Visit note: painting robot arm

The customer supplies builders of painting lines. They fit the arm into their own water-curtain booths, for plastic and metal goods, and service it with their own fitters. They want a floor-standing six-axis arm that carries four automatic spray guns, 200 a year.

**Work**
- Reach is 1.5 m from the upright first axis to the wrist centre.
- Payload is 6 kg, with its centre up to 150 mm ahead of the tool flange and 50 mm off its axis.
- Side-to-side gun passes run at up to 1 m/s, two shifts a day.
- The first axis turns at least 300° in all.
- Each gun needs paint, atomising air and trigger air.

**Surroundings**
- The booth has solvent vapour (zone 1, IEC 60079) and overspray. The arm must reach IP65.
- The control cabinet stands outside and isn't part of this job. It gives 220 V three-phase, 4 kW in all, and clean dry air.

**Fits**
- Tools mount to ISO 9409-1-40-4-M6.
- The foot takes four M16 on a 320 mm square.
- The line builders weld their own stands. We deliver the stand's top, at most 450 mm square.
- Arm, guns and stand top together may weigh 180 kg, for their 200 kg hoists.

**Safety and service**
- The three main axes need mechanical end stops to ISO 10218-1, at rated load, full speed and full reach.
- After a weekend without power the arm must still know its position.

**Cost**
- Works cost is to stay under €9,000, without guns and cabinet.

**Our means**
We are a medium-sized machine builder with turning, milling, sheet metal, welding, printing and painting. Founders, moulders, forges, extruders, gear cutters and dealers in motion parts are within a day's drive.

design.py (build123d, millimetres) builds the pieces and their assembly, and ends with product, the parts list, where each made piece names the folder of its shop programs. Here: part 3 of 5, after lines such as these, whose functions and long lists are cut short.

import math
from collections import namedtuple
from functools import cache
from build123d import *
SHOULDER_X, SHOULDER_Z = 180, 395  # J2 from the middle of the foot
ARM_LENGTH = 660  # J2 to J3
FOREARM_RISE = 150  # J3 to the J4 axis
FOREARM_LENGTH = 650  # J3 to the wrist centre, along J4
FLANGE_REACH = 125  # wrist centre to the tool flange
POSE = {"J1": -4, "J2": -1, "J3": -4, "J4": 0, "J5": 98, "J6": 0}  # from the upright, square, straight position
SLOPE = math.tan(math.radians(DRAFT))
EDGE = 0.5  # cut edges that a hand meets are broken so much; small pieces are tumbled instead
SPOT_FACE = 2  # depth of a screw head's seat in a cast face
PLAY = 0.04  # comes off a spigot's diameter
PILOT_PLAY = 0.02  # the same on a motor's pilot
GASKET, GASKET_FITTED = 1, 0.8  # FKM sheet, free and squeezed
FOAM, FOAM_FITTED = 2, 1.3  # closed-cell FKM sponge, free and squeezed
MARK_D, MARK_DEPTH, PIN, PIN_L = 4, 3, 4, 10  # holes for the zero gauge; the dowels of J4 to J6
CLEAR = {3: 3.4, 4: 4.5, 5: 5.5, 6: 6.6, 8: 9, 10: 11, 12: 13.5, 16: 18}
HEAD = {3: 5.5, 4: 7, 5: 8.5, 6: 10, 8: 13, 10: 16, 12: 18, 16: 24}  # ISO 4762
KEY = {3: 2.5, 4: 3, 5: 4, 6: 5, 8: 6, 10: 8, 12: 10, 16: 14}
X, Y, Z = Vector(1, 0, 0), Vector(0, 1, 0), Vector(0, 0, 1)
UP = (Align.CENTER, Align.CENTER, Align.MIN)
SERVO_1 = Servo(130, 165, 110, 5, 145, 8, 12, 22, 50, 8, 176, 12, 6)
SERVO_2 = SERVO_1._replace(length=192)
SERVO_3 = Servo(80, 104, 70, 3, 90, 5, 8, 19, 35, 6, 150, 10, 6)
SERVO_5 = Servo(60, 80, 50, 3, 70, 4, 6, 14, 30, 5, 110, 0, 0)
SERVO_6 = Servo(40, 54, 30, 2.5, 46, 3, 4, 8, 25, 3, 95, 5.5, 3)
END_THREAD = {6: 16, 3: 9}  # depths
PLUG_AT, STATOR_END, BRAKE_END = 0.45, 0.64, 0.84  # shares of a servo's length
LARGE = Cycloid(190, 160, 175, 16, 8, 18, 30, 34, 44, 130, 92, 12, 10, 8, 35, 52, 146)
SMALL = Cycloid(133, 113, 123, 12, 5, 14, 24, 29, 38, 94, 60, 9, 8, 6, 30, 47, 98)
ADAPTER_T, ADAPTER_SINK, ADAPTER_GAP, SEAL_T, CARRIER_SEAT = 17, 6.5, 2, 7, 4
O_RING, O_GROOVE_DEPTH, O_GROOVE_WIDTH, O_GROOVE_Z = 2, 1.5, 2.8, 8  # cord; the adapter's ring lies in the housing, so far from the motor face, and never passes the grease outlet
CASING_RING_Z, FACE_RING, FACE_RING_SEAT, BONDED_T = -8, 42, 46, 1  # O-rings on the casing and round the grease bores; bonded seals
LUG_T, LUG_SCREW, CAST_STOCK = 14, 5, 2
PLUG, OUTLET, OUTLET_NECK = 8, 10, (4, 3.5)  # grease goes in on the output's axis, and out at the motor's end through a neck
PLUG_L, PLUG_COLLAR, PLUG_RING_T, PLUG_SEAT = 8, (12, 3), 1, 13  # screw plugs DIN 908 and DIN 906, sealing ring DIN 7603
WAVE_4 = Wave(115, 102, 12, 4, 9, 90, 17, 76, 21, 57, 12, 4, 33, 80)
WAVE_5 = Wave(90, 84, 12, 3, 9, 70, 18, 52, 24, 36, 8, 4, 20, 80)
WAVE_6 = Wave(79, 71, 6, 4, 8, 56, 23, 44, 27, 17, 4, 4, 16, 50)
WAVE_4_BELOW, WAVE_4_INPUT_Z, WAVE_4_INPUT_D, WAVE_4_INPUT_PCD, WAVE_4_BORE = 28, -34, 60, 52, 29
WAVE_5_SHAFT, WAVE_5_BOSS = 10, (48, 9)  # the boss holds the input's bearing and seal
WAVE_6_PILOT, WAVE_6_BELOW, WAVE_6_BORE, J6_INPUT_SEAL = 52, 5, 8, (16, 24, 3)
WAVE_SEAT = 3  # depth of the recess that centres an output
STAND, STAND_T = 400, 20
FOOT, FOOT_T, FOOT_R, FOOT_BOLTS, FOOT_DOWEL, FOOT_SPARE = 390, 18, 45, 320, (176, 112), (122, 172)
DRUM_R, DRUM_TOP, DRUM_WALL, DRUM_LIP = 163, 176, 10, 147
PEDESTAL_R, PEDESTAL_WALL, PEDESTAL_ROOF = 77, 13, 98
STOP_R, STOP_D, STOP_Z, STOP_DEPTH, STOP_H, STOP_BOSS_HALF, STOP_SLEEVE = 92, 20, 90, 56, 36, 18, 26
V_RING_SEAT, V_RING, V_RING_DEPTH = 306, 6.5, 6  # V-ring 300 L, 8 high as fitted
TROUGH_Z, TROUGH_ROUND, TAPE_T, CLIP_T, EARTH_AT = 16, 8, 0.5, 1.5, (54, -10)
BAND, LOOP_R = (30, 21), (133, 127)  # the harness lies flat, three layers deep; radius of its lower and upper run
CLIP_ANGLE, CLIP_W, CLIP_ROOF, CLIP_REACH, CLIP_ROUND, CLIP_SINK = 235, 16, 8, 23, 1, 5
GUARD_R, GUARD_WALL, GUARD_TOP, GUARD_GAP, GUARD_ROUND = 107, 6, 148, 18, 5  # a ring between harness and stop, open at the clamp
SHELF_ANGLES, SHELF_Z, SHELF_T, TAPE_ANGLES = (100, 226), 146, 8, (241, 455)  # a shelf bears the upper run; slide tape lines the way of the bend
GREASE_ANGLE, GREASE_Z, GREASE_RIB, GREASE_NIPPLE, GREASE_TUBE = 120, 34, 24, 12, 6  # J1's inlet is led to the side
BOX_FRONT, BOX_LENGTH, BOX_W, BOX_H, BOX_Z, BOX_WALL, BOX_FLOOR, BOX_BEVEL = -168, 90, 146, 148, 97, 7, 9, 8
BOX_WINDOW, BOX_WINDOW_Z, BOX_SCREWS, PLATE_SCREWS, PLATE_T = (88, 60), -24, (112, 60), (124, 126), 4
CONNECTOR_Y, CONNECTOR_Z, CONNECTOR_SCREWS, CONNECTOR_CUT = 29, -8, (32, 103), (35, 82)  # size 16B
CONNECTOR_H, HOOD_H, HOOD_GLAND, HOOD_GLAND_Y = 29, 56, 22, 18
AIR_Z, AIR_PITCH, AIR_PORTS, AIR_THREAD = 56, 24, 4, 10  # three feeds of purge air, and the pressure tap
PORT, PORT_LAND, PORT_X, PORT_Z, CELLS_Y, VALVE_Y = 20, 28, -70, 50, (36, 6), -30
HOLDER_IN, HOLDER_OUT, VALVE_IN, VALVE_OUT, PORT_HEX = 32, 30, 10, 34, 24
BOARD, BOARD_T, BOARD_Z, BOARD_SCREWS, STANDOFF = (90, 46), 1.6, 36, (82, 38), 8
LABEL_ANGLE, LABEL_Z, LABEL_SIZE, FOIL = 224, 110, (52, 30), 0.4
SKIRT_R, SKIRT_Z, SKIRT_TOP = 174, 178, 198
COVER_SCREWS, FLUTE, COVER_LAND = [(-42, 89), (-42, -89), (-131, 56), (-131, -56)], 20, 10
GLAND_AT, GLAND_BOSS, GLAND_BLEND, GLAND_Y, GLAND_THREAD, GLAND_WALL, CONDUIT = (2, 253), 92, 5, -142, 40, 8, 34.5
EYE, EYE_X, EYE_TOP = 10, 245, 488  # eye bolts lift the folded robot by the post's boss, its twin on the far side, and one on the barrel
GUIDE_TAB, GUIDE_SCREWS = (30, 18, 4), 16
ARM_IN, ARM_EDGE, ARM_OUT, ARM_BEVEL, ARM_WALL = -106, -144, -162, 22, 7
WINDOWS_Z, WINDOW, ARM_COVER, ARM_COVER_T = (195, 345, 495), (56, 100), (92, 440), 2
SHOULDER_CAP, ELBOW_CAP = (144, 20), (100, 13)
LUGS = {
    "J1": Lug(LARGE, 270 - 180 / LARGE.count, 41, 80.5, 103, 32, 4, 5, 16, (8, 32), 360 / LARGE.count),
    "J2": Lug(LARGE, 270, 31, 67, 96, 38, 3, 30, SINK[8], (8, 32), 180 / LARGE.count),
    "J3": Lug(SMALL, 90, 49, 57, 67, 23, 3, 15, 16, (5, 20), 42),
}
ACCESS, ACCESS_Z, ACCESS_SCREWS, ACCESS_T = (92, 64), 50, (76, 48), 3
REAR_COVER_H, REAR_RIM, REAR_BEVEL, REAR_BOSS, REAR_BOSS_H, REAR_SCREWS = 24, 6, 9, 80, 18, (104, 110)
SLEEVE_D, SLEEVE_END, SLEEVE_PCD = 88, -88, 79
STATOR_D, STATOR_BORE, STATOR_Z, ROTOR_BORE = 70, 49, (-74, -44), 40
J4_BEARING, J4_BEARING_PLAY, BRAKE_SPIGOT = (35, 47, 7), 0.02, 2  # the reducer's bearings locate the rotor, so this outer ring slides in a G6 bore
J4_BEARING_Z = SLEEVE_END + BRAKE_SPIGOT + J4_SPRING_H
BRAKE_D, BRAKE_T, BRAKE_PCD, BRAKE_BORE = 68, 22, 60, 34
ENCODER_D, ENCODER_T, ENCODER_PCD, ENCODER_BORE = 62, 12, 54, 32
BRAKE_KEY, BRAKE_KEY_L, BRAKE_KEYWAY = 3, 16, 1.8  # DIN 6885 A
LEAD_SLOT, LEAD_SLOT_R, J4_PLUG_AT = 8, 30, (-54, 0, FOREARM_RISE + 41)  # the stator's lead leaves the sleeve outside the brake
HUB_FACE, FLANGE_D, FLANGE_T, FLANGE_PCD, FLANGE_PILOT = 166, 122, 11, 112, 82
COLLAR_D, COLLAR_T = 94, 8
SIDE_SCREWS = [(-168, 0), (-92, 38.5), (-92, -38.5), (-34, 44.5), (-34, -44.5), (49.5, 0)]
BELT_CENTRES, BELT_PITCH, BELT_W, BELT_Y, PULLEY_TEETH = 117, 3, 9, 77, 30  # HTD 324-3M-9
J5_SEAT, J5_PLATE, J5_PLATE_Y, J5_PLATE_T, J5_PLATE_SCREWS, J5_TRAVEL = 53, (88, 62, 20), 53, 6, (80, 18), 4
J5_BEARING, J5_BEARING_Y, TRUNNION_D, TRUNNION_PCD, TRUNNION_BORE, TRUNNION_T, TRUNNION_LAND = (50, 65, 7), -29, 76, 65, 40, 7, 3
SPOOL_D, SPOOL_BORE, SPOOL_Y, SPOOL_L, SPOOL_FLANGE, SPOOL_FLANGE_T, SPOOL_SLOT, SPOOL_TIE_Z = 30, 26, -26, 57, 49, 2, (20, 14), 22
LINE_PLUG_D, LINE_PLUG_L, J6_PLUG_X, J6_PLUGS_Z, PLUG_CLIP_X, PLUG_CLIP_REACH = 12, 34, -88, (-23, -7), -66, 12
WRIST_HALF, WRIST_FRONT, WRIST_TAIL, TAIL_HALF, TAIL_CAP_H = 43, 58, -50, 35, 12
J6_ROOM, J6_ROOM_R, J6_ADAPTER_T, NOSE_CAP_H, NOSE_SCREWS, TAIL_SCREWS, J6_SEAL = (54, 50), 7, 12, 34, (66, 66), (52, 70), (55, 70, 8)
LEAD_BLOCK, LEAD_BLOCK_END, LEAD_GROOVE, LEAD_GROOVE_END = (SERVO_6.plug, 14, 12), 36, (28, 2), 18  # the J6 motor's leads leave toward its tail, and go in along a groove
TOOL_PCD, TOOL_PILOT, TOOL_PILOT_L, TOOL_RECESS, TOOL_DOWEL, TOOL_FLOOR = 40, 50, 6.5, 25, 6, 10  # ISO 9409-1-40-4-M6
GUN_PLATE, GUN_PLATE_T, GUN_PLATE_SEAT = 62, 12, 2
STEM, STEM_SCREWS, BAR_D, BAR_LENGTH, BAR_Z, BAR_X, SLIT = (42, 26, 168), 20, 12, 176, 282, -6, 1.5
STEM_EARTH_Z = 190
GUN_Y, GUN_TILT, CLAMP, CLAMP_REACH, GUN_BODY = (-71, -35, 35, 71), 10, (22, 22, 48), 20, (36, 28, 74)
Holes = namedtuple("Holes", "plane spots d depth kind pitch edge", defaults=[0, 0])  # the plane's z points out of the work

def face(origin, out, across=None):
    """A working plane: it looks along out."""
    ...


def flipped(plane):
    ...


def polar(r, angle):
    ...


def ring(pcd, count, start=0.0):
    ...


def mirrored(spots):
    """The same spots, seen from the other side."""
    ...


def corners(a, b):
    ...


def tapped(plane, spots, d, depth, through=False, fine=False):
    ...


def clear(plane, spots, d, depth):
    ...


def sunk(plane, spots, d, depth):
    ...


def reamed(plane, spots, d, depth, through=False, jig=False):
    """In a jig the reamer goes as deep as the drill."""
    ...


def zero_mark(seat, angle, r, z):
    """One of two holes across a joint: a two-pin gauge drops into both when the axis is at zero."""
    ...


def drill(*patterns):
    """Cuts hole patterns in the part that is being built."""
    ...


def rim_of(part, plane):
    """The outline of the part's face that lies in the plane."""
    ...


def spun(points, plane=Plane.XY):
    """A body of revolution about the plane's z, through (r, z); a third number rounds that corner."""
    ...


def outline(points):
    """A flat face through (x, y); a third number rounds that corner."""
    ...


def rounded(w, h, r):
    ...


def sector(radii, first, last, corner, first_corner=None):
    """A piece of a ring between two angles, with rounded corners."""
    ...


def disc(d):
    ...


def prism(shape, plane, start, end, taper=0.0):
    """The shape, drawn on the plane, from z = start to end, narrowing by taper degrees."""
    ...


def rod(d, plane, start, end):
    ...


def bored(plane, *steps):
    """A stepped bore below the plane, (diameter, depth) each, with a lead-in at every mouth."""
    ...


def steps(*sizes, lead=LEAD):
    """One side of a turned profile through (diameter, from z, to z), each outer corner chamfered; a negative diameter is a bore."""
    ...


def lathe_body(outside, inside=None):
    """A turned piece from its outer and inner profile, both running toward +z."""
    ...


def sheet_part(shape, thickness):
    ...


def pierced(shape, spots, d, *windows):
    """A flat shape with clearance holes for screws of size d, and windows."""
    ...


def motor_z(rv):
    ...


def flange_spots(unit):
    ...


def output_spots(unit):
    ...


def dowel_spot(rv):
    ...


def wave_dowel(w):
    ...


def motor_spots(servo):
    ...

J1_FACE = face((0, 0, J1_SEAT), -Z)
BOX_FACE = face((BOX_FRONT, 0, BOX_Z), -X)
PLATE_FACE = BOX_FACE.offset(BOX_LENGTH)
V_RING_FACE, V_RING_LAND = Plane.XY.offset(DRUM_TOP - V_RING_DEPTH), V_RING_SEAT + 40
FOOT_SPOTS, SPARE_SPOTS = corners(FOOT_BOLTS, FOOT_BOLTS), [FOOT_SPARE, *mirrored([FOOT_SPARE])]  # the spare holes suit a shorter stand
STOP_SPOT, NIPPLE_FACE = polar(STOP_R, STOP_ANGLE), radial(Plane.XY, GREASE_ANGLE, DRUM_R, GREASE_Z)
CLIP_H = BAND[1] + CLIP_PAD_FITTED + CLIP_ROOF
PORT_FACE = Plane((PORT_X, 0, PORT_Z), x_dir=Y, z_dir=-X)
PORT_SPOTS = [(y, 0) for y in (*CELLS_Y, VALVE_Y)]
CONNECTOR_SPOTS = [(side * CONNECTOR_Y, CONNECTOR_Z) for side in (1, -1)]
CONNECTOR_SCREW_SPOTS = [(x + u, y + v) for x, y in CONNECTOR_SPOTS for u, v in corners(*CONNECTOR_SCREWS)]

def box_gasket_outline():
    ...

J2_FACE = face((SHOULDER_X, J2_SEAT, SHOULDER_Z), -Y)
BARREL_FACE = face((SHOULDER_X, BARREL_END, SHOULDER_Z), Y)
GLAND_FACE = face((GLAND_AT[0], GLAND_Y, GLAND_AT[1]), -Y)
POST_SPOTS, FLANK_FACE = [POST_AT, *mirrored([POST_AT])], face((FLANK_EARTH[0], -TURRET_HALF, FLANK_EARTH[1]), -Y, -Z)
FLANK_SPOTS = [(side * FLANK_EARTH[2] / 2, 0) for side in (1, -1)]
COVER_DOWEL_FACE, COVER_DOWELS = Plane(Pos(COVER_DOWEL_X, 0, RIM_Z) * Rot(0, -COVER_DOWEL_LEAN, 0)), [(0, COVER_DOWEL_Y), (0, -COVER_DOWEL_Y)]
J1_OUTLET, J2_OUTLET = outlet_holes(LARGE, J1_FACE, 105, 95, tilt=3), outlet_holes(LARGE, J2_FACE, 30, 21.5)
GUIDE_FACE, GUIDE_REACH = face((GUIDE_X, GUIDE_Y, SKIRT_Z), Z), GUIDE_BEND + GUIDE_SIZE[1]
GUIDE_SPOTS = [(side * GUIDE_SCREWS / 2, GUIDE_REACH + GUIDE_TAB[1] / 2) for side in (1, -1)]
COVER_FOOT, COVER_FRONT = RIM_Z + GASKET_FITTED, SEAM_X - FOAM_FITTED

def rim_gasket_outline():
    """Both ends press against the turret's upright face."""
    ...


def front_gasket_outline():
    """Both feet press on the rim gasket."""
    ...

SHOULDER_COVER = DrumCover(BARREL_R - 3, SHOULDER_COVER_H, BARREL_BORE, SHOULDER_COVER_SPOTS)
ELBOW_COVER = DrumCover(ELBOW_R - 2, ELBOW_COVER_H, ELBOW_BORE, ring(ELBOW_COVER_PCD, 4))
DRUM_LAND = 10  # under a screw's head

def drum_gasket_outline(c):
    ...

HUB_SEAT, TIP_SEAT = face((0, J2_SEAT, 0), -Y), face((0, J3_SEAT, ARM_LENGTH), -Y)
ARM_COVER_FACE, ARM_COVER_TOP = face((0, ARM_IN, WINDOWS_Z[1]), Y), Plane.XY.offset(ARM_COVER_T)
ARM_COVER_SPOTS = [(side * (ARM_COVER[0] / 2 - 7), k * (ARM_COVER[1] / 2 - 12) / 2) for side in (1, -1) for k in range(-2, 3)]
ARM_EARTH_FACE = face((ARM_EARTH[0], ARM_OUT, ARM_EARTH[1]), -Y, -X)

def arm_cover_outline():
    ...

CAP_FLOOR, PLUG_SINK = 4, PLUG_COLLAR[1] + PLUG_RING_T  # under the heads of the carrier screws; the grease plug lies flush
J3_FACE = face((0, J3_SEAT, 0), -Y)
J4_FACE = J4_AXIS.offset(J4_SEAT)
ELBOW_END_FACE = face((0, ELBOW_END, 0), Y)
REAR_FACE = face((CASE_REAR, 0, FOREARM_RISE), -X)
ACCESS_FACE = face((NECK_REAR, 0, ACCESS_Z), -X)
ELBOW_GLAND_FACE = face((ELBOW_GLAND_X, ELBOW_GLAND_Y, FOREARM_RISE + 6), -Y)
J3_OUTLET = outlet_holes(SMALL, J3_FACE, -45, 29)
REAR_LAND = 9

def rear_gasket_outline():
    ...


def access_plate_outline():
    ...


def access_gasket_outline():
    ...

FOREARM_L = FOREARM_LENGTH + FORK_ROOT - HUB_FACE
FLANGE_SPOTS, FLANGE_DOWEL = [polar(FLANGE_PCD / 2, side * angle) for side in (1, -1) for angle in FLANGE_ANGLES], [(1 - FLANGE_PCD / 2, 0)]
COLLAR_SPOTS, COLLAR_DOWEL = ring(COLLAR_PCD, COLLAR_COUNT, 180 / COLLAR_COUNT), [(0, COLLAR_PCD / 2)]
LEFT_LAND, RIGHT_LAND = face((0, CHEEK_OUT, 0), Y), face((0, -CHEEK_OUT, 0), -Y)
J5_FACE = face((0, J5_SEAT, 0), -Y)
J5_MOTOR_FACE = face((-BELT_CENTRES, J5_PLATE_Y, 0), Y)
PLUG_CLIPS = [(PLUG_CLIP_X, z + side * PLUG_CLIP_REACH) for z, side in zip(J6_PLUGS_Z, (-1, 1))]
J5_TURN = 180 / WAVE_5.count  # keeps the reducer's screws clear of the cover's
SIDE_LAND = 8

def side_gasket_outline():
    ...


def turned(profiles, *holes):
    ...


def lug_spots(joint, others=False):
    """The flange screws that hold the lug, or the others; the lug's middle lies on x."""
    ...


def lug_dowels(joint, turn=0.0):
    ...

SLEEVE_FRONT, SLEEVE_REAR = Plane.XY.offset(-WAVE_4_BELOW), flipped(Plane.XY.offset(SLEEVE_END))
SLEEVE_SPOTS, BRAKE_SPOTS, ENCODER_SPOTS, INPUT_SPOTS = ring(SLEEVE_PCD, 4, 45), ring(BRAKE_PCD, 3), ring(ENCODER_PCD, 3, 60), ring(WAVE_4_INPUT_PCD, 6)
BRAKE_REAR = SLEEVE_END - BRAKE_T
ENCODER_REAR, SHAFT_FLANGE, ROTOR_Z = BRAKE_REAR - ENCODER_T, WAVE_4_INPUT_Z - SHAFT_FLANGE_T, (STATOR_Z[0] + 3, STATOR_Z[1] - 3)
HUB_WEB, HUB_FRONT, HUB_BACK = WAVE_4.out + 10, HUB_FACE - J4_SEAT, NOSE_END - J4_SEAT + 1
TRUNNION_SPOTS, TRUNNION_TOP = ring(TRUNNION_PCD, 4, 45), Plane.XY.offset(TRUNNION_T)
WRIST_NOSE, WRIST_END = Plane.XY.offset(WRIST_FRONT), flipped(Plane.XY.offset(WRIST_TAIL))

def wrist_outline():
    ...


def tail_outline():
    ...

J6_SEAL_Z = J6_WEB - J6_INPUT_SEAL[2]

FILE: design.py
J6_OUT, TOOL_FACE = WRIST_FRONT + WAVE_6.out, Plane.XY.offset(FLANGE_REACH)
TOOL_DOWEL_SPOT = polar(TOOL_PCD / 2, 45)
TOOL_FLANGE_PROFILE = steps((J6_SEAL[0], J6_OUT - WAVE_SEAT, FLANGE_REACH - TOOL_PILOT_L), (TOOL_PILOT - 0.02, FLANGE_REACH - TOOL_PILOT_L, FLANGE_REACH))
TOOL_FLANGE_HOLES = [
    tapped(TOOL_FACE, ring(TOOL_PCD, 4), 6, 12),
    reamed(TOOL_FACE, [TOOL_DOWEL_SPOT], TOOL_DOWEL, 7),
    clear(flipped(Plane.XY.offset(J6_OUT)), output_spots(WAVE_6), 4, TOOL_FLOOR),
    reamed(flipped(Plane.XY.offset(J6_OUT)), mirrored(wave_dowel(WAVE_6)), PIN, PIN_L / 2 + 1),
    zero_mark(Plane.XY, 180, J6_SEAL[0] / 2, J6_OUT + 15),
]


def make_tool_flange():  # ISO 9409-1-40-4-M6
    with BuildPart() as flange:
        add(lathe_body(TOOL_FLANGE_PROFILE))
        add(bored(TOOL_FACE, (TOOL_RECESS, FLANGE_REACH - J6_OUT - TOOL_FLOOR)), mode=Mode.SUBTRACT)
        add(bored(flipped(Plane.XY.offset(J6_OUT - WAVE_SEAT)), (WAVE_6.output, WAVE_SEAT)), mode=Mode.SUBTRACT)
        drill(*TOOL_FLANGE_HOLES)
    return flange.part


# ================================================================ gun holder
STEM_Z = FLANGE_REACH - GUN_PLATE_SEAT + GUN_PLATE_T
STEM_SPOTS, GUN_PLATE_SPOTS = [(STEM_SCREWS / 2, 0), (-STEM_SCREWS / 2, 0)], [(0, TOOL_PCD / 2), (0, -TOOL_PCD / 2)]
STEM_HEAD_SINK = 6.5
GUN_PLATE_HOLES = [
    clear(flipped(TOOL_FACE), GUN_PLATE_SPOTS + STEM_SPOTS, 6, STEM_Z - FLANGE_REACH),
    sunk(flipped(TOOL_FACE), STEM_SPOTS, 6, STEM_HEAD_SINK),
    reamed(flipped(TOOL_FACE), [(TOOL_DOWEL_SPOT[0], -TOOL_DOWEL_SPOT[1])], TOOL_DOWEL, STEM_Z - FLANGE_REACH, through=True),
]


def make_gun_plate():
    with BuildPart() as plate:
        add(prism(rounded(GUN_PLATE, GUN_PLATE, 3), Plane.XY, STEM_Z - GUN_PLATE_T, STEM_Z))
        add(bored(flipped(TOOL_FACE).offset(GUN_PLATE_SEAT), (TOOL_PILOT + 0.02, GUN_PLATE_SEAT)), mode=Mode.SUBTRACT)
        drill(*GUN_PLATE_HOLES)
    return plate.part


PINCH = 13  # from the crossbar's axis to a pinch screw
STEM_PINCH_FACE = face((STEM[0] / 2, 0, BAR_Z + PINCH), X)
STEM_EARTH_FACE = face((-STEM[0] / 2, 0, STEM_EARTH_Z), -X, Y)
STEM_HOLES = [
    tapped(flipped(Plane.XY.offset(STEM_Z)), STEM_SPOTS, 6, 14),
    reamed(face((BAR_X, STEM[1] / 2, BAR_Z), Y), [(0, 0)], BAR_D, STEM[1], through=True),
    Holes(STEM_PINCH_FACE, [(0, 0)], CLEAR[6], STEM[0] / 2 - BAR_X, "flat"),
    sunk(STEM_PINCH_FACE, [(0, 0)], 6, 7),
    tapped(STEM_PINCH_FACE.offset(BAR_X - STEM[0] / 2), [(0, 0)], 6, STEM[0] / 2 + BAR_X, through=True),
    tapped(STEM_EARTH_FACE, [(0, 0)], 5, 8),
]


def make_gun_stem():
    with BuildPart() as stem:
        with Locations((0, 0, STEM_Z)):
            Box(*STEM, align=UP)
        with Locations((BAR_X, 0, BAR_Z)):
            Box(SLIT, STEM[1], STEM[2], align=UP, mode=Mode.SUBTRACT)
        drill(*STEM_HOLES)
    return stem.part


def make_crossbar():
    with BuildPart() as bar:
        Cylinder(BAR_D / 2, BAR_LENGTH)
    return bar.part


CLAMP_FACE, CLAMP_PINCH, CLAMP_SPOTS = face((-CLAMP[0] / 2, 0, 0), -X), [(0, -PINCH)], [(0, 11), (0, 22)]
CLAMP_HOLES = [
    reamed(face((0, CLAMP[1] / 2, 0), Y), [(0, 0)], BAR_D, CLAMP[1], through=True),
    clear(CLAMP_FACE, CLAMP_SPOTS, 5, CLAMP[0]),
    Holes(CLAMP_FACE, CLAMP_PINCH, CLEAR[5], CLAMP[0] / 2, "flat"),
    tapped(CLAMP_FACE.offset(-CLAMP[0] / 2), CLAMP_PINCH, 5, CLAMP[0] / 2, through=True),
]


def make_gun_clamp():  # origin on the crossbar's axis
    with BuildPart() as clamp:
        with Locations((0, 0, -CLAMP_REACH)):
            Box(*CLAMP, align=UP)
            Box(SLIT, CLAMP[1], CLAMP_REACH, align=UP, mode=Mode.SUBTRACT)
        drill(*CLAMP_HOLES)
    return clamp.part


# ================================================================ flat pieces
def make_arm_cover():
    with BuildPart() as cover:
        add(sheet_part(arm_cover_outline(), ARM_COVER_T))
        chamfer(rim_of(cover.part, ARM_COVER_TOP), EDGE)
    return cover.part

def make_access_plate():
    return sheet_part(access_plate_outline(), ACCESS_T)


def make_box_gasket():
    return sheet_part(box_gasket_outline(), FOAM)


def make_rim_gasket():
    return sheet_part(rim_gasket_outline(), GASKET)


def make_front_gasket():
    return sheet_part(front_gasket_outline(), FOAM)


def make_shoulder_cover_gasket():
    return sheet_part(drum_gasket_outline(SHOULDER_COVER), GASKET)


def make_elbow_cover_gasket():
    return sheet_part(drum_gasket_outline(ELBOW_COVER), GASKET)


def make_rear_gasket():
    return sheet_part(rear_gasket_outline(), GASKET)


def make_access_gasket():
    return sheet_part(access_gasket_outline(), FOAM)


def make_side_gasket():
    return sheet_part(side_gasket_outline(), GASKET)


def make_tail_gasket():
    return sheet_part(pierced(tail_outline(), corners(*TAIL_SCREWS), 4, rounded(*J6_ROOM, J6_ROOM_R)), GASKET)


def make_nose_gasket():
    return sheet_part(pierced(wrist_outline(), corners(*NOSE_SCREWS), 4, disc(WAVE_6.od + 0.5)), GASKET)


def make_battery_board():  # feeds the six encoders' turn counters while the power is off
    with BuildPart() as board:
        with BuildSketch():
            Rectangle(*BOARD)
            with Locations(*corners(*BOARD_SCREWS)):
                Circle(1.6, mode=Mode.SUBTRACT)
        extrude(amount=BOARD_T)
    return board.part


# ================================================================ bought pieces
@cache
def screw(d, length):  # ISO 4762
    with BuildPart() as bolt:
        add(lathe_body([(d / 2 - 0.12 * min(d, 5), -length), (d / 2, 0.12 * min(d, 5) - length), (d / 2, 0), (HEAD[d] / 2, 0), (HEAD[d] / 2, 0.9 * d), (HEAD[d] / 2 - 0.1 * d, d)]))
        with BuildSketch(Plane.XY.offset(d)):
            RegularPolygon(KEY[d] / 2, 6, major_radius=False)
        extrude(amount=-0.55 * d, mode=Mode.SUBTRACT)
    return bolt.part


def annulus(bore, od, height, start=0.0):
    return turned(([(od / 2, start), (od / 2, start + height)], [(bore / 2, start), (bore / 2, start + height)]))


def dowel(d, length):  # ISO 2338, or hardened, ISO 8734
    return turned((steps((d, 0, length), lead=0.4),))


def socket_screw(d, length):  # ISO 4026
    with BuildPart() as plug:
        add(lathe_body([(0.4 * d, -length), (d / 2, 0.1 * d - length), (d / 2, 0)]))
        with BuildSketch():
            RegularPolygon(d / 4, 6, major_radius=False)
        extrude(amount=-0.4 * length, mode=Mode.SUBTRACT)
    return plug.part


def screw_plug(profile, key):
    with BuildPart() as plug:
        add(lathe_body(profile))
        with BuildSketch(Plane.XY.offset(profile[-1][1])):
            RegularPolygon(key / 2, 6, major_radius=False)
        extrude(amount=-4, mode=Mode.SUBTRACT)
    return plug.part


def collar_plug():  # DIN 908; origin under its collar
    return screw_plug(steps((PLUG, -PLUG_L, -1.5), (PLUG - 1.6, -1.5, 0), (PLUG_COLLAR[0], 0, PLUG_COLLAR[1]), lead=0.2), PLUG / 2)


def taper_plug():  # DIN 906: its thread tapers 1 in 16 and seals as it wedges; drawn at the gauge diameter
    return screw_plug(steps((OUTLET, -PLUG_L, 0)), OUTLET / 2)


def wave_washer(bore, od, thickness, height):
    """Three waves, at its fitted height."""
    wave = lambda d: Edge.make_spline([(*polar(d / 2, a), (height - thickness) * (1 + math.cos(math.radians(3 * a))) / 2) for a in range(0, 360, 10)], periodic=True)
    with BuildPart() as washer:
        extrude(Face.make_surface_from_curves(wave(bore), wave(od)), amount=thickness, dir=Z)
    return washer.part


def trough_tape():
    """Strips laid side by side on the floor and both walls, drawn as one lining."""
    guard, wall, (first, last) = GUARD_R + GUARD_WALL + 1, DRUM_R - DRUM_WALL, TAPE_ANGLES
    top = GUARD_TOP - 4
    lean = (top - TROUGH_Z) / (GUARD_TOP - TROUGH_Z)
    side = lambda t: [(guard - lean + t, top), (guard + t, TROUGH_Z + t, GUARD_ROUND - t), (wall - t, TROUGH_Z + t, TROUGH_ROUND - t), (wall - lean - t, top)]
    with BuildPart() as tape:
        with BuildSketch(Plane.XZ.rotated((0, 0, first))):
            add(outline(side(0) + side(TAPE_T)[::-1]))
        revolve(axis=Axis.Z, revolution_arc=last - first)
    return tape.part


def shelf_tape():
    return sheet_part(sector((GUARD_R + GUARD_WALL + 1, DRUM_LIP), *SHELF_ANGLES, 2), TAPE_T)


def lip_seal(bore, od, width):
    wall = min(2, width / 3.5)
    inner, outer, floor, lip = bore / 2 + wall, od / 2 - wall, 1.25 * wall, width - wall / 2
    return spun([(bore / 2, 0), (od / 2, 0), (od / 2, width), (outer, width), (outer, floor), (inner, floor), (inner, lip), (bore / 2, lip)])


def o_ring(bore):
    with BuildPart() as cord:
        Torus((bore + O_RING) / 2, O_RING / 2)
    return cord.part


def v_ring():
    """As fitted: stretched from its bore of 270 onto the seat, its lip bent down 2.5 by the turret's skirt; the purge air is far too weak to lift it."""
    r, top = V_RING_SEAT / 2, SKIRT_Z - V_RING_FACE.origin.Z
    return spun([(r, 0), (r + V_RING, 0), (r + V_RING, 4.5), (r + 2, 5), (r + V_RING, top - 1), (r + V_RING - 1, top), (r, 5.5)])


def bearing_ring(size, inner):
    bore, od, width = size
    return annulus(bore, bore + 0.32 * (od - bore), width) if inner else annulus(bore + 0.32 * (od - bore) + 0.2, od, width)


def keyed(d, key, start, end, play=0.0):
    """A shaft with its parallel key (DIN 6885), or the bore for both."""
    with BuildPart() as shaft:
        with BuildSketch(Plane.XY.offset(start)):
            Circle(d / 2)
            with Locations((d / 2 - 0.1 * key + play, 0)):
                Rectangle(key - 1 if key > 6 else key, key)
        extrude(amount=end - start)
    return shaft.part


TAIL_SOCKET = 10


def servo_section(s):
    """Square, with the corners left free for the screws."""
    a, cut = s.frame / 2, (s.pcd - HEAD[s.screw] - 1) / math.sqrt(2) - s.frame / 2
    return outline([(a, cut), (cut, a), (-cut, a), (-a, cut), (-a, -cut), (-cut, -a), (cut, -a), (a, -cut)])


def servo_plug(s, side):
    """Where the power (+1) or the encoder lead (-1) leaves."""
    if s == SERVO_6:
        return Vector(-(s.frame + s.plug) / 2, side * LEAD_BLOCK[1] / 4, -LEAD_BLOCK_END)
    if s.plug:
        return Vector(-s.frame / 2 - s.plug, side * s.frame / 12, -PLUG_AT * s.length)
    return Vector(-TAIL_SOCKET, side * (TAIL_SOCKET / 2 + 1) - 8, -s.length - TAIL_SOCKET / 2 - 1)


def servo_stator(s):
    with BuildPart() as case:
        with BuildSketch():
            Rectangle(s.frame, s.frame)
            Circle(s.corners / 2, mode=Mode.INTERSECT)
        extrude(amount=-s.flange)
        Cylinder((s.pilot - PILOT_PLAY) / 2, s.boss, align=UP)
        add(prism(servo_section(s), Plane.XY, -STATOR_END * s.length, -s.flange))
        if s == SERVO_6:  # the cover of its two fixed leads
            with Locations((-s.frame / 2, 0, -LEAD_BLOCK_END)):
                Box(*LEAD_BLOCK, align=(Align.MAX, Align.CENTER, Align.MIN))
        elif s.plug:  # keyed sockets
            add([rod(s.frame / 7, face(servo_plug(s, side), -X), 0, -s.plug - 1) for side in (1, -1)])
        add([rod(s.frame / 2 + 1, Plane.XY, -s.flange - 2, -STATOR_END * s.length), rod(s.shaft + 0.2, Plane.XY, s.boss, -s.flange - 2)], mode=Mode.SUBTRACT)
        drill(clear(Plane.XY, motor_spots(s), s.screw, s.flange))
    return case.part


def servo_rotor(s):
    with BuildPart() as rotor:
        add(rod(s.shaft, Plane.XY, 6 - s.length, s.reach))
        add(rod(s.frame / 2, Plane.XY, -s.flange - 3, 1 - STATOR_END * s.length))
        add(keyed(s.shaft, s.key, max(s.boss + 4, s.reach / 3), s.reach - 2))
        if s.end:
            add(rod(s.end, Plane.XY, s.reach - END_THREAD[s.end], s.reach), mode=Mode.SUBTRACT)
    return rotor.part


def servo_brake(s):
    with BuildPart() as brake:
        add(prism(servo_section(s), Plane.XY, -BRAKE_END * s.length, -STATOR_END * s.length))
        add(rod(s.shaft + 0.2, Plane.XY, -s.length, 0), mode=Mode.SUBTRACT)
    return brake.part


def servo_encoder(s):
    with BuildPart() as encoder:
        add(lathe_body(steps((0.7 * s.frame, -s.length, -BRAKE_END * s.length), lead=1)))
        add(rod(s.shaft + 0.2, Plane.XY, 5 - s.length, 0), mode=Mode.SUBTRACT)
        for side in () if s.plug else (1, -1):  # keyed angle sockets
            mouth = servo_plug(s, side)
            add([rod(TAIL_SOCKET, face(mouth, -X), 0, -1.5 * TAIL_SOCKET), rod(TAIL_SOCKET - 2, face(mouth + X * TAIL_SOCKET, Z), 0, TAIL_SOCKET / 2 + 2)])
    return encoder.part


def cycloid_casing(joint):
    lug, rv = LUGS[joint], LUGS[joint].rv
    a, b = (CASING_RING_Z + side * O_GROOVE_WIDTH / 2 for side in (-1, 1))
    outside = steps((rv.pilot - PLAY, -rv.below, a), (rv.pilot - 2 * O_GROOVE_DEPTH, a, b), (rv.pilot - PLAY, b, 0), (rv.od, 0, rv.flange), (rv.pilot, rv.flange, rv.top), lead=0.3)
    top, (d, length) = Plane.XY.offset(rv.flange), lug.dowel
    return turned((outside, steps((-rv.carrier - 0.2, -rv.below, rv.top))), clear(top, flange_spots(rv), rv.screw, rv.flange), Holes(top, lug_dowels(joint, lug.at), d, length / 2, "flat"))


def cycloid_carrier(rv):
    top = Plane.XY.offset(rv.out)
    profiles = steps((rv.carrier - PLAY, 1 - rv.below, rv.out)), steps((-rv.sleeve - 2, 1 - rv.below, rv.out))
    return turned(profiles, Holes(top, output_spots(rv), rv.out_screw, 18, "flat"), Holes(top, dowel_spot(rv), rv.dowel, 10, "flat"))


GEAR_NECK = 28


def cycloid_input(rv, servo):
    start, end = motor_z(rv) + servo.boss + 0.5, motor_z(rv) + servo.reach
    with BuildPart() as gear:
        add(lathe_body(steps((rv.sleeve, start, end + 6), (18, end + 6, end + 16), (24, end + 16, end + GEAR_NECK))))
        add([keyed(servo.shaft, servo.key, start, end, 0.2), rod(CLEAR[servo.end], Plane.XY, start, rv.out)], mode=Mode.SUBTRACT)
    return gear.part


def wave_output(w, start, bore):
    top, profiles = Plane.XY.offset(w.out), (steps((w.output - PLAY, start, w.out)), steps((-bore, start, w.out)) if bore else None)
    return turned(profiles, Holes(top, output_spots(w), w.out_screw, 8, "flat"), Holes(top, wave_dowel(w), PIN, PIN_L / 2, "flat"))


def j4_reducer_housing():
    w, low = WAVE_4, -WAVE_4_BELOW
    outside = steps((STATOR_D, low - 2, low), (w.body - PLAY, low, 0), (w.od, 0, w.flange), (w.body, w.flange, w.top))
    inside = steps((-WAVE_4_INPUT_D - 2, low - 2, low), (-WAVE_4_BORE - 6.2, low, 2), (-w.output - 0.2, 2, w.top))
    return turned((outside, inside), clear(Plane.XY.offset(w.flange), flange_spots(w), w.screw, w.flange), Holes(flipped(SLEEVE_FRONT), SLEEVE_SPOTS, 5, 12, "flat"))


def j4_reducer_input():
    outside = steps((WAVE_4_INPUT_D, WAVE_4_INPUT_Z, -WAVE_4_BELOW - 0.3), (WAVE_4_BORE + 6, -WAVE_4_BELOW - 0.3, WAVE_4.out - 1))
    return turned((outside, steps((-WAVE_4_BORE, WAVE_4_INPUT_Z, WAVE_4.out - 1))), Holes(flipped(Plane.XY.offset(WAVE_4_INPUT_Z)), INPUT_SPOTS, 3, 5.7, "flat"))


def j4_brake():
    rear, front = flipped(Plane.XY.offset(BRAKE_REAR)), SLEEVE_END + BRAKE_SPIGOT
    profiles = steps((BRAKE_D, BRAKE_REAR, SLEEVE_END), (J4_BEARING[1] - 0.1, SLEEVE_END, front)), steps((-BRAKE_BORE - 8.2, BRAKE_REAR, front))
    return turned(profiles, clear(rear, BRAKE_SPOTS, 3, BRAKE_T), sunk(rear, BRAKE_SPOTS, 3, 4), Holes(rear, ENCODER_SPOTS, 3, 6, "flat"))


def j4_brake_hub():
    with BuildPart() as hub:
        add(lathe_body(steps((BRAKE_BORE + 8, BRAKE_REAR + 0.1, SLEEVE_END), (J4_BEARING[0] + 4, SLEEVE_END, J4_BEARING_Z))))
        add(keyed(BRAKE_BORE, BRAKE_KEY, BRAKE_REAR, J4_BEARING_Z, 0.2), mode=Mode.SUBTRACT)
    return hub.part


ENCODER_SOCKET = Vector(0, -26, ENCODER_REAR - 8)


def j4_encoder():
    with BuildPart() as encoder:
        add(lathe_body(steps((ENCODER_D, ENCODER_REAR, BRAKE_REAR)), steps((-ENCODER_BORE - 10.4, ENCODER_REAR, BRAKE_REAR))))
        add(rod(8, face(ENCODER_SOCKET, Z), 0, ENCODER_REAR - ENCODER_SOCKET.Z + 1))  # keyed socket
        drill(clear(flipped(Plane.XY.offset(ENCODER_REAR)), ENCODER_SPOTS, 3, ENCODER_T))
    return encoder.part


def j5_reducer_housing():
    w, (boss, rise) = WAVE_5, WAVE_5_BOSS
    outside = steps((boss, -w.flange - rise, -w.flange), (w.od, -w.flange, 0), (w.body - PLAY, 0, w.top))
    return turned((outside, steps((-WAVE_5_SHAFT - 0.2, -w.flange - rise, 0), (-w.output - 0.2, 0, w.top))), clear(Plane.XY, ring(w.pcd, w.count, J5_TURN), w.screw, w.flange))


PULLEY_HUB, PULLEY_HUB_R, PULLEY_RIM, PULLEY_FACE, SET_SCREW = 6, 12, 1.2, 10.3, (3, 5)
PITCH_R = PULLEY_TEETH * BELT_PITCH / (2 * math.pi)
# The motor's pulley has a hub and two flanges; the reducer's is plain, so the belt slides onto it from the side
Pulley = namedtuple("Pulley", "bore key flanged set_face")
MOTOR_PULLEY = Pulley(SERVO_5.shaft, SERVO_5.key, True, face((0, PULLEY_HUB_R, -PULLEY_RIM - (PULLEY_FACE + PULLEY_HUB) / 2), Y))
REDUCER_PULLEY = Pulley(WAVE_5_SHAFT, 3, False, face((0, PITCH_R, 0), Y))


def j5_reducer_input():
    belt_z = J5_SEAT - BELT_Y
    with BuildPart() as shaft:
        add(rod(WAVE_5_SHAFT, Plane.XY, belt_z - PULLEY_FACE / 2 - 1, 1))
        add(keyed(WAVE_5_SHAFT, REDUCER_PULLEY.key, belt_z - PULLEY_FACE / 2, belt_z + PULLEY_FACE / 2))
        add(rod(WAVE_5.output - 2, Plane.XY, 0.2, 7.5))
    return shaft.part


def pulley(p):
    """HTD 3M, with keyway and a thread for its set screw; origin in the middle of the belt."""
    half = (PULLEY_FACE + PULLEY_RIM) / 2
    with BuildPart() as wheel:
        with BuildSketch():
            Circle(PITCH_R - 0.38)
            with PolarLocations(PITCH_R - 0.75, PULLEY_TEETH, 90):
                Circle(0.95, mode=Mode.SUBTRACT)
        extrude(amount=PULLEY_FACE / 2, both=True)
        if p.flanged:
            with Locations((0, 0, half), (0, 0, -half)):
                Cylinder(PITCH_R + 2, PULLEY_RIM)
            with Locations((0, 0, p.set_face.origin.Z)):
                Cylinder(PULLEY_HUB_R, PULLEY_HUB)
        add([keyed(p.bore + 0.02, p.key, -3 * half, 3 * half, 0.2), rod(SET_SCREW[0], p.set_face, 0, -p.set_face.origin.Y)], mode=Mode.SUBTRACT)
    return wheel.part


def belt():
    """Round two equal pulleys, at x = 0 and BELT_CENTRES."""
    land, per_run = PITCH_R - 0.38, round(BELT_CENTRES / BELT_PITCH)
    teeth = [(BELT_PITCH * k, side * (land - 0.37)) for side in (1, -1) for k in range(1, per_run)]
    teeth += [(x + side * u, v) for x, side in ((0, -1), (BELT_CENTRES, 1)) for u, v in ring(2 * (land - 0.37), PULLEY_TEETH, 90)[PULLEY_TEETH // 2:] + [(0, land - 0.37)]]
    with BuildPart() as loop:
        with BuildSketch():
            with Locations((BELT_CENTRES / 2, 0)):
                SlotCenterToCenter(BELT_CENTRES, 2 * PITCH_R + 1.6)
                SlotCenterToCenter(BELT_CENTRES, 2 * land, mode=Mode.SUBTRACT)
            with Locations(*teeth):
                Circle(0.8)
        extrude(amount=BELT_W / 2, both=True)
    return loop.part


J6_CAM = (4, 15)


def j6_reducer_housing():
    w = WAVE_6
    profiles = steps((WAVE_6_PILOT - PLAY, -WAVE_6_BELOW, 0), (w.od, 0, w.flange), (w.body, w.flange, w.top)), steps((-w.output - 0.2, -WAVE_6_BELOW, w.top))
    return turned(profiles, clear(Plane.XY.offset(w.flange), flange_spots(w), w.screw, w.flange))


def j6_wave_generator():
    """Its hub runs in the input seal, and an end screw draws its web against the motor's shaft."""
    start = J6_SEAL_Z - J6_ADAPTER_T - 0.5
    with BuildPart() as cam:
        add(lathe_body(steps((J6_INPUT_SEAL[0], start, J6_CAM[0]), (WAVE_6.output - 1, *J6_CAM))))
        add([keyed(SERVO_6.shaft + 0.03, SERVO_6.key, start, SERVO_6.reach - J6_ADAPTER_T, 0.2), rod(CLEAR[SERVO_6.end], Plane.XY, start, J6_CAM[1])], mode=Mode.SUBTRACT)
    return cam.part


GLAND_LENGTH, GLAND_SHANK, GLAND_NUT = 34, 17, 7


def conduit_gland():
    with BuildPart() as gland:
        add(lathe_body([(GLAND_THREAD / 2, -GLAND_SHANK), (GLAND_THREAD / 2, 0), (23.5, 0), (23.5, 14), (21.5, 15), (21.5, 19), (23.5, 20), (23.5, GLAND_LENGTH - 4), (21, GLAND_LENGTH)], [(15, -GLAND_SHANK), (15, 8), (CONDUIT / 2 + 0.5, 8), (CONDUIT / 2 + 0.5, GLAND_LENGTH)]))
        with BuildSketch():
            RegularPolygon(26, 8)
            Circle(GLAND_THREAD / 2, mode=Mode.SUBTRACT)
        extrude(amount=6)
    return gland.part


def gland_nut():
    with BuildPart() as nut:
        with BuildSketch():
            RegularPolygon(24, 6, major_radius=False)
            Circle(GLAND_THREAD / 2, mode=Mode.SUBTRACT)
        extrude(amount=GLAND_NUT)
    return nut.part


CONNECTOR_INSIDE, CONNECTOR_FLANGE = 16, 4


def hood_pins():
    """The levers hook over them."""
    return [rod(6, face((0, end * 33, 38), X), -26, 26) for end in (1, -1)]


def connector_housing():
    """Heavy-duty rectangular connector, size 16B: bulkhead housing with its insert and two levers."""
    with BuildPart() as housing:
        add(prism(rounded(43, 113, 5), Plane.XY, 0, CONNECTOR_FLANGE))
        add(prism(rounded(41, 93, 4), Plane.XY, CONNECTOR_FLANGE, CONNECTOR_H))
        add(prism(rounded(CONNECTOR_CUT[0] - 2, CONNECTOR_CUT[1] - 2, 3), Plane.XY, -CONNECTOR_INSIDE, 0))
        for side in (1, -1):
            for end in (1, -1):
                lever = outline([(end * 22, 12, 3), (end * 40, 12, 3), (end * 46, 26, 4), (end * 40, 44, 3), (end * 22, 44, 3), (end * 30, 28)])
                add(prism(lever, Plane.YZ, side * 22, side * 25))
                add(rod(9, face((0, end * 33, 18), X), side * 20, side * 26.5))
        add(hood_pins(), mode=Mode.SUBTRACT)
        drill(clear(Plane.XY.offset(CONNECTOR_FLANGE), corners(*CONNECTOR_SCREWS), 4, CONNECTOR_FLANGE))
    return housing.part


def connector_hood():
    with BuildPart() as hood:
        add(prism(rounded(43, 93, 6), Plane.XY, CONNECTOR_H, CONNECTOR_H + HOOD_H, 1))
        fillet(hood.edges().group_by(Axis.Z)[-1], 4)
        add(hood_pins())
        add(lathe_body(steps((38, 0, 9), (34, 9, HOOD_GLAND), lead=1)).moved(Pos(0, HOOD_GLAND_Y, CONNECTOR_H + HOOD_H)))
    return hood.part


AIR_FITTING = 18


def air_fitting():
    with BuildPart() as fitting:
        add(lathe_body(steps((AIR_THREAD, -10, 0), (13, 0, AIR_FITTING))))
        with BuildSketch():
            RegularPolygon(7, 6, major_radius=False)
        extrude(amount=7)
        Hole(3)
    return fitting.part


def port_unit(inside, outside):
    """A unit that is screwed into the box's wall by its hexagon, from the profiles of both its ends."""
    with BuildPart() as unit:
        add(lathe_body(steps(*inside, (PORT, -BOX_WALL, 0), *outside)))
        with BuildSketch():
            RegularPolygon(PORT_HEX / 2, 6, major_radius=False)
        extrude(amount=6)
    return unit.part


def battery_holder():
    """A closed tube with a screw cap: the box stays sealed while the cap is off."""
    return port_unit([(PORT - 2, -HOLDER_IN, -BOX_WALL)], [(PORT + 1, 0, HOLDER_OUT - 14), (PORT_HEX, HOLDER_OUT - 14, HOLDER_OUT)])


def relief_valve():
    return port_unit([(PORT - 8, -VALVE_IN, -BOX_WALL)], [(PORT + 2, 0, VALVE_OUT - 16), (PORT_HEX, VALVE_OUT - 16, VALVE_OUT)])


def air_nut():  # ISO 4035
    with BuildPart() as nut:
        with BuildSketch():
            RegularPolygon(8, 6, major_radius=False)
            Circle(AIR_THREAD / 2, mode=Mode.SUBTRACT)
        extrude(amount=5)
    return nut.part


def p_clip(d, reach, screw_d):
    """Rubber-lined; origin under its screw."""
    half, middle = screw_d + 1, (reach, d / 2 + CLIP_T)
    with BuildPart() as clip:
        with BuildSketch(Plane.XZ):
            Polygon((-half, 0), (reach, 0), (reach, 2 * CLIP_T), (-half, 2 * CLIP_T), align=None)
            with Locations(middle):
                Circle(d / 2 + CLIP_T)
                Circle(d / 2, mode=Mode.SUBTRACT)
        extrude(amount=half, both=True)
        add(rod(CLEAR[screw_d], Plane.XY, 0, 2 * CLIP_T), mode=Mode.SUBTRACT)
    return clip.part


def line_plug():
    """Keyed plug and socket, mated."""
    d, length = LINE_PLUG_D, LINE_PLUG_L
    return turned((steps((d - 3, 0, 4), (d, 4, length - 4), (d - 3, length - 4, length)),))


NIPPLE_THREAD, UNION_THREAD, UNION_BODY = 12, 8, 16


def grease_nipple():
    with BuildPart() as nipple:
        add(lathe_body([*steps((GREASE_NIPPLE, -NIPPLE_THREAD, 0)), (2.6, 5), (2.6, 8), (3.25, 10), (2.2, 12)]))
        with BuildSketch():
            RegularPolygon(7, 6, major_radius=False)
        extrude(amount=5)
        Hole(1)
    return nipple.part


def grease_union():
    with BuildPart() as union:
        add(lathe_body(steps((PLUG, -UNION_THREAD, 0), (11, 0, UNION_BODY))))
        with BuildSketch():
            RegularPolygon(6, 6, major_radius=False)
        extrude(amount=6)
        Hole(2)
    return union.part


EARTH_WASHER, EARTH_LUG = 0.8, 1


def earth_lug():
    with BuildPart() as lug:
        with BuildSketch():
            Circle(5)
            Rectangle(4.5, 14, align=(Align.CENTER, Align.MIN))
            Circle(2.65, mode=Mode.SUBTRACT)
        extrude(amount=EARTH_LUG)
        add(rod(4.4, face((0, 7, 2.4), Y), 0, 7))
    return lug.part


def standoff():
    with BuildPart() as post:
        with BuildSketch():
            RegularPolygon(2.75, 6, major_radius=False)
        extrude(amount=STANDOFF)
        add(rod(3, Plane.XY, -6, 0))
        add(rod(3, Plane.XY, STANDOFF - 6, STANDOFF), mode=Mode.SUBTRACT)
    return post.part


POST_H, POST_THREAD = 30, 16


def hose_post():
    """Shoulder screw, ISO 7379."""
    with BuildPart() as post:
        add(lathe_body(steps((EYE, -POST_THREAD, 0), (12, 0, POST_H), (18, POST_H, POST_H + 9), lead=0.3)))
        with BuildSketch(Plane.XY.offset(POST_H + 9)):
            RegularPolygon(3, 6, major_radius=False)
        extrude(amount=-5, mode=Mode.SUBTRACT)
    return post.part


def rating_plate():
    radius = lambda z: DRUM_R - SLOPE * (z - FOOT_T)
    low, high = LABEL_Z - LABEL_SIZE[1] / 2, LABEL_Z + LABEL_SIZE[1] / 2
    with BuildPart() as plate:
        with BuildSketch(Plane.XZ):
            Polygon((radius(low), low), (radius(low) + FOIL, low), (radius(high) + FOIL, high), (radius(high), high), align=None)
        revolve(axis=Axis.Z, revolution_arc=math.degrees(LABEL_SIZE[0] / DRUM_R))
    return plate.part


GUN_BACK, GUN_TOP, GUN_TIP, GUN_X = -22, -68, 70, CLAMP[0] / 2 + GUN_BODY[0] / 2
GUN_PORTS = [Vector(-30, 7, 31), Vector(-30, -7, 31), Vector(-12, 0, -50)]  # paint, atomising air, trigger air; the hoses come from above


def spray_gun():
    """Automatic air spray gun, 1.2 mm nozzle; origin on the crossbar's axis."""
    axis, front = Plane.XY.shift_origin((GUN_X, 0, 0)), GUN_BACK + GUN_BODY[2]
    with BuildPart() as gun:
        with Locations((GUN_X, 0, GUN_BACK)):
            Box(*GUN_BODY, align=UP)
        chamfer(gun.edges().filter_by(Axis.Z), 3)
        add(lathe_body(steps((26, GUN_TOP, GUN_TOP + 17), (20, GUN_TOP + 17, GUN_TOP + 20), (31, GUN_TOP + 20, GUN_BACK), lead=1.5)).moved(axis.location))  # needle knob and piston cap
        add(spun([(0, front), (11, front), (11, front + 2), (13.5, front + 2), (13.5, front + 11), (8, front + 15), (2, front + 15), (1, GUN_TIP), (0, GUN_TIP)], axis))  # air cap
        with Locations((GUN_X, 8.5, front + 12), (GUN_X, -8.5, front + 12)):  # horns
            Box(6, 4, 8, align=UP)
        for port in GUN_PORTS:  # elbow fittings
            knee = port + Z * 13
            add([rod(9, face(knee, X), -5, GUN_X - knee.X - 10), rod(12, face(knee, X), GUN_X - knee.X - 26, GUN_X - knee.X - 14), rod(8.6, face(port, Z), 0, 13)])
        drill(Holes(face((CLAMP[0] / 2, 0, 0), -X), CLAMP_SPOTS, 5, 10, "flat"))
    return gun.part


# ================================================================ where everything sits
TURRET = Pos(0, 0, STAND_T)
STAND_PLATE = Rot(0, 0, -POSE["J1"])
BASE = TURRET * STAND_PLATE
ARM = TURRET * Pos(SHOULDER_X, 0, SHOULDER_Z) * Rot(0, POSE["J2"], 0)
ELBOW = ARM * Pos(0, 0, ARM_LENGTH) * Rot(0, POSE["J3"], 0)
FORK = ELBOW * Pos(FOREARM_LENGTH, 0, FOREARM_RISE)
WRIST = FORK * Rot(0, 90 + POSE["J5"], 0)
BOX, PLATE = BASE * BOX_FACE.location, BASE * PLATE_FACE.location
J1, J2, J3, J4, J5 = TURRET * J1_FACE.location, TURRET * J2_FACE.location, ELBOW * J3_FACE.location, ELBOW * J4_FACE.location, FORK * J5_FACE.location
J6 = WRIST * WRIST_NOSE.location
J1_OUTPUT, J2_OUTPUT, J3_OUTPUT, J5_OUTPUT = BASE * J1_FACE.location, ARM * HUB_SEAT.location, ARM * TIP_SEAT.location, WRIST * J5_FACE.location
MOTOR_1, MOTOR_2 = J1 * Pos(0, 0, motor_z(LARGE)), J2 * Pos(0, 0, motor_z(LARGE))
TURN_3 = Rot(0, 0, -90)  # turns the J3 motor's sockets up
MOTOR_3, MOTOR_5, MOTOR_6 = J3 * Pos(0, 0, motor_z(SMALL)) * TURN_3, FORK * J5_MOTOR_FACE.location, J6 * Pos(0, 0, -J6_ADAPTER_T) * Rot(0, 0, 90)
SHOULDER_CAP_AT, ELBOW_CAP_AT = ARM * face((0, ARM_OUT, 0), -Y).location, ARM * face((0, ARM_OUT, ARM_LENGTH), -Y).location
SHOULDER_COVER_AT, ELBOW_COVER_AT = TURRET * BARREL_FACE.offset(GASKET_FITTED).location, ELBOW * ELBOW_END_FACE.offset(GASKET_FITTED).location
REAR_COVER_AT, ACCESS_AT = ELBOW * REAR_FACE.offset(GASKET_FITTED).location, ELBOW * ACCESS_FACE.location
SIDE_COVER_AT = [FORK * land.offset(GASKET_FITTED).location for land in (LEFT_LAND, RIGHT_LAND)]
SQUEEZED, FOAM_SQUEEZED = Pos(0, 0, -(GASKET + GASKET_FITTED) / 2), Pos(0, 0, -(FOAM + FOAM_FITTED) / 2)  # a gasket under its cover
GLAND_SEATS = [TURRET * GLAND_FACE.location, ELBOW * ELBOW_GLAND_FACE.location]
FOREARM_AT, TRUNNION_AT = J4 * Pos(0, 0, HUB_FRONT), FORK * RIGHT_LAND.location
TAIL_CAP_AT, NOSE_CAP_AT = (WRIST * end.offset(GASKET_FITTED).location for end in (WRIST_END, WRIST_NOSE))
PULLEY_AT = [FORK * face((x, BELT_Y, 0), Y).location for x in (-BELT_CENTRES, 0)]
SET_SCREW_AT = [at * p.set_face.offset(p.bore / 2 + SET_SCREW[1] - p.set_face.origin.Y).location for at, p in zip(PULLEY_AT, (MOTOR_PULLEY, REDUCER_PULLEY))]
IN_RECESS = Pos(0, 0, O_GROOVE_DEPTH / 2)  # an O-ring, from the face that squeezes it
J5_BEARING_AT = WRIST * face((0, J5_BEARING_Y, 0), -Y).location
CONNECTOR_AT = [PLATE * Pos(*spot, PLATE_T) for spot in CONNECTOR_SPOTS]
CLIP_AT, GUIDE_AT = BASE * Rot(0, 0, CLIP_ANGLE) * Pos(LOOP_R[0] - CLIP_REACH, 0, TROUGH_Z), TURRET * GUIDE_FACE.location
*HOLDER_AT, VALVE_AT = (BOX * PORT_FACE.location * Pos(*spot) * Rot(0, 0, 30) for spot in PORT_SPOTS)
GREASE_PLUG_AT = [at * Pos(0, 0, height - PLUG_SINK) for at, (_, height) in ((SHOULDER_CAP_AT, SHOULDER_CAP), (ELBOW_CAP_AT, ELBOW_CAP))]
BOARD_AT = BOX * Pos(0, BOARD_Z, BOX_FLOOR + STANDOFF)

GUN_AT = [WRIST * Pos(BAR_X, y, BAR_Z) * Rot(0, -GUN_TILT, 0) for y in GUN_Y]
STOP_AT, NIPPLE_AT, UNION_AT = BASE * Pos(*STOP_SPOT, STOP_Z), BASE * NIPPLE_FACE.location, BASE * face((0, 0, PEDESTAL_ROOF), -Z).location
OUTLET_AT = [link * outlet[0].plane.offset(-1.5).location for link, outlet in ((TURRET, J1_OUTLET), (TURRET, J2_OUTLET), (ELBOW, J3_OUTLET))]
COVER_DOWEL_AT, SPOOL_AT = TURRET * COVER_DOWEL_FACE.location, WRIST * face((0, SPOOL_Y, 0), -Y).location
PLUG_CLIP_AT = [TRUNNION_AT * Pos(*spot) * Rot(0, 0, turn) for spot, turn in zip(PLUG_CLIPS, (90, -90))]
LINE_PLUG_AT = [*(TRUNNION_AT * face((J6_PLUG_X, z, LINE_PLUG_D / 2 + CLIP_T), X).location for z in J6_PLUGS_Z), ELBOW * face(J4_PLUG_AT, X).location]
# Earth screws, each with a toothed washer and a ring lug on bare metal: in the connector box, two on the turret, on the arm and on the gun stem
EARTHS = [
    ("base", BOX * Pos(*EARTH_AT, BOX_FLOOR)), *(("turret", TURRET * FLANK_FACE.location * Pos(*spot)) for spot in FLANK_SPOTS),
    ("arm", ARM * ARM_EARTH_FACE.location), ("hand", WRIST * STEM_EARTH_FACE.location),
]

# Screwed joints: body, thread, length, and the place of each screw. All are class 12.9 and set in medium threadlocker, which also
# seals the threads that go through a wall; the spigots of forearm and tool flange and the foot of the connector box take liquid gasket.
# A cast cover's screws go a quarter turn past snug, which squeezes its gasket by 0.2
Fixing = namedtuple("Fixing", "body d length places")


def fixing(body, d, length, frame, spots, z=0.0, back=False):
    """Screws whose heads bear at height z of the frame; back: they are driven from below."""
    return Fixing(body, d, length, [frame * Pos(*spot, z) * Rot(180 * back, 0, 0) for spot in spots])


def lug_at(joint, frame):
    return frame * Rot(0, 0, LUGS[joint].at) * Pos(0, 0, LUGS[joint].rv.flange)


def lug_dowel_places(joint, frame):
    return [lug_at(joint, frame) * Pos(*spot, -LUGS[joint].dowel[1] / 2) for spot in lug_dowels(joint)]


def cycloid_fixings(joint, body, rv, servo, frame, length, motor_length):
    motor, lug = frame * Pos(0, 0, motor_z(rv)), LUGS[joint]
    return {
        f"{joint} adapter": fixing(body, LUG_SCREW, 20, motor, ring(rv.lug_pcd, 4), ADAPTER_T - ADAPTER_SINK + BONDED_T),
        f"{joint} casing": fixing(body, rv.screw, length, lug_at(joint, frame), lug_spots(joint, others=True)),
        f"{joint} lug": fixing(body, rv.screw, length + lug.seat, lug_at(joint, frame), lug_spots(joint), lug.seat),
        f"{joint} motor": fixing(body, servo.screw, motor_length, motor, motor_spots(servo), -servo.flange, back=True),
        f"{joint} gear": fixing(f"{joint} rotor", servo.end, 40, motor, [(0, 0)], servo.reach + GEAR_NECK + BONDED_T),
    }


FIXINGS = {
    "foot": fixing("base", 16, 35, BASE, FOOT_SPOTS, FOOT_T - SPOT_FACE + 3),
    "box": fixing("base", 6, 20, BOX, corners(*BOX_SCREWS), BOX_FLOOR),
    "clip": fixing("base", 5, 40, CLIP_AT, [(0, 0)], CLIP_H - CLIP_SINK),
    "guide": fixing("turret", 5, 12, GUIDE_AT, GUIDE_SPOTS, -GUIDE_TAB[2], back=True),
    **{f"earth {k}": fixing(body, 5, 8, at, [(0, 0)], EARTH_WASHER + EARTH_LUG) for k, (body, at) in enumerate(EARTHS, 1)},
    "board": fixing("base", 3, 6, BOARD_AT, corners(*BOARD_SCREWS), BOARD_T),
    "plate": fixing("base", 5, 12, PLATE, corners(*PLATE_SCREWS), PLATE_T),
    "connectors": fixing("base", 4, 8, PLATE, CONNECTOR_SCREW_SPOTS, PLATE_T + CONNECTOR_FLANGE),
    "J1 carrier": fixing("base", LARGE.out_screw, 35, BASE, output_spots(LARGE), PEDESTAL_ROOF + SPOT_FACE, back=True),
    **cycloid_fixings("J1", "turret", LARGE, SERVO_1, J1, 35, 20),
    **cycloid_fixings("J2", "turret", LARGE, SERVO_2, J2, 35, 20),
    **cycloid_fixings("J3", "elbow", SMALL, SERVO_3, J3, 25, 16),
    "turret cover": fixing("turret", 5, 20, TURRET, COVER_SCREWS, COVER_FOOT + COVER_LAND),
    "shoulder cover": fixing("turret", 5, 20, SHOULDER_COVER_AT, SHOULDER_COVER.spots, DRUM_LAND),
    "J2 carrier": fixing("arm", LARGE.out_screw, 50, SHOULDER_CAP_AT, output_spots(LARGE), CAP_FLOOR),
    "J3 carrier": fixing("arm", SMALL.out_screw, 65, ELBOW_CAP_AT, output_spots(SMALL), CAP_FLOOR),
    "arm cover": fixing("arm", 4, 10, ARM * ARM_COVER_FACE.location, ARM_COVER_SPOTS, ARM_COVER_T),
    "elbow cover": fixing("elbow", 5, 20, ELBOW_COVER_AT, ELBOW_COVER.spots, DRUM_LAND),
    "rear cover": fixing("elbow", 5, 20, REAR_COVER_AT, corners(*REAR_SCREWS), REAR_LAND),
    "access": fixing("elbow", 4, 10, ACCESS_AT, corners(*ACCESS_SCREWS), ACCESS_T),
    "J4 housing": fixing("elbow", 4, 16, J4, flange_spots(WAVE_4), WAVE_4.flange),
    "J4 sleeve": fixing("elbow", 5, 70, J4, SLEEVE_SPOTS, SLEEVE_END, back=True),
    "J4 brake": fixing("elbow", 3, 25, J4, BRAKE_SPOTS, BRAKE_REAR + 4, back=True),
    "J4 encoder": fixing("elbow", 3, 16, J4, ENCODER_SPOTS, ENCODER_REAR, back=True),
    "J4 shaft": fixing("J4 rotor", 3, 10, J4, INPUT_SPOTS, SHAFT_FLANGE, back=True),
    "J4 output": fixing("forearm", 4, 16, J4, output_spots(WAVE_4), HUB_WEB),
    "forearm root": fixing("forearm", 5, 20, FOREARM_AT, FLANGE_SPOTS, FLANGE_T),
    "forearm tip": fixing("forearm", 5, 20, FOREARM_AT, COLLAR_SPOTS, FOREARM_L - COLLAR_T, back=True),
    "J5 housing": fixing("forearm", 3, 16, J5, ring(WAVE_5.pcd, WAVE_5.count, J5_TURN), -WAVE_5.flange, back=True),
    "J5 motor": fixing("forearm", 4, 12, MOTOR_5, motor_spots(SERVO_5), -SERVO_5.flange, back=True),
    "J5 plate": fixing("forearm", 4, 12, MOTOR_5, corners(*J5_PLATE_SCREWS), J5_PLATE_T),
    "trunnion": fixing("forearm", 4, 10, TRUNNION_AT, TRUNNION_SPOTS, TRUNNION_LAND),
    "plug clips": fixing("forearm", 4, 10, TRUNNION_AT, PLUG_CLIPS, 2 * CLIP_T),
    "left cover": fixing("forearm", 4, 16, SIDE_COVER_AT[0], SIDE_SCREWS, SIDE_LAND),
    "right cover": fixing("forearm", 4, 16, SIDE_COVER_AT[1], SIDE_SCREWS, SIDE_LAND),
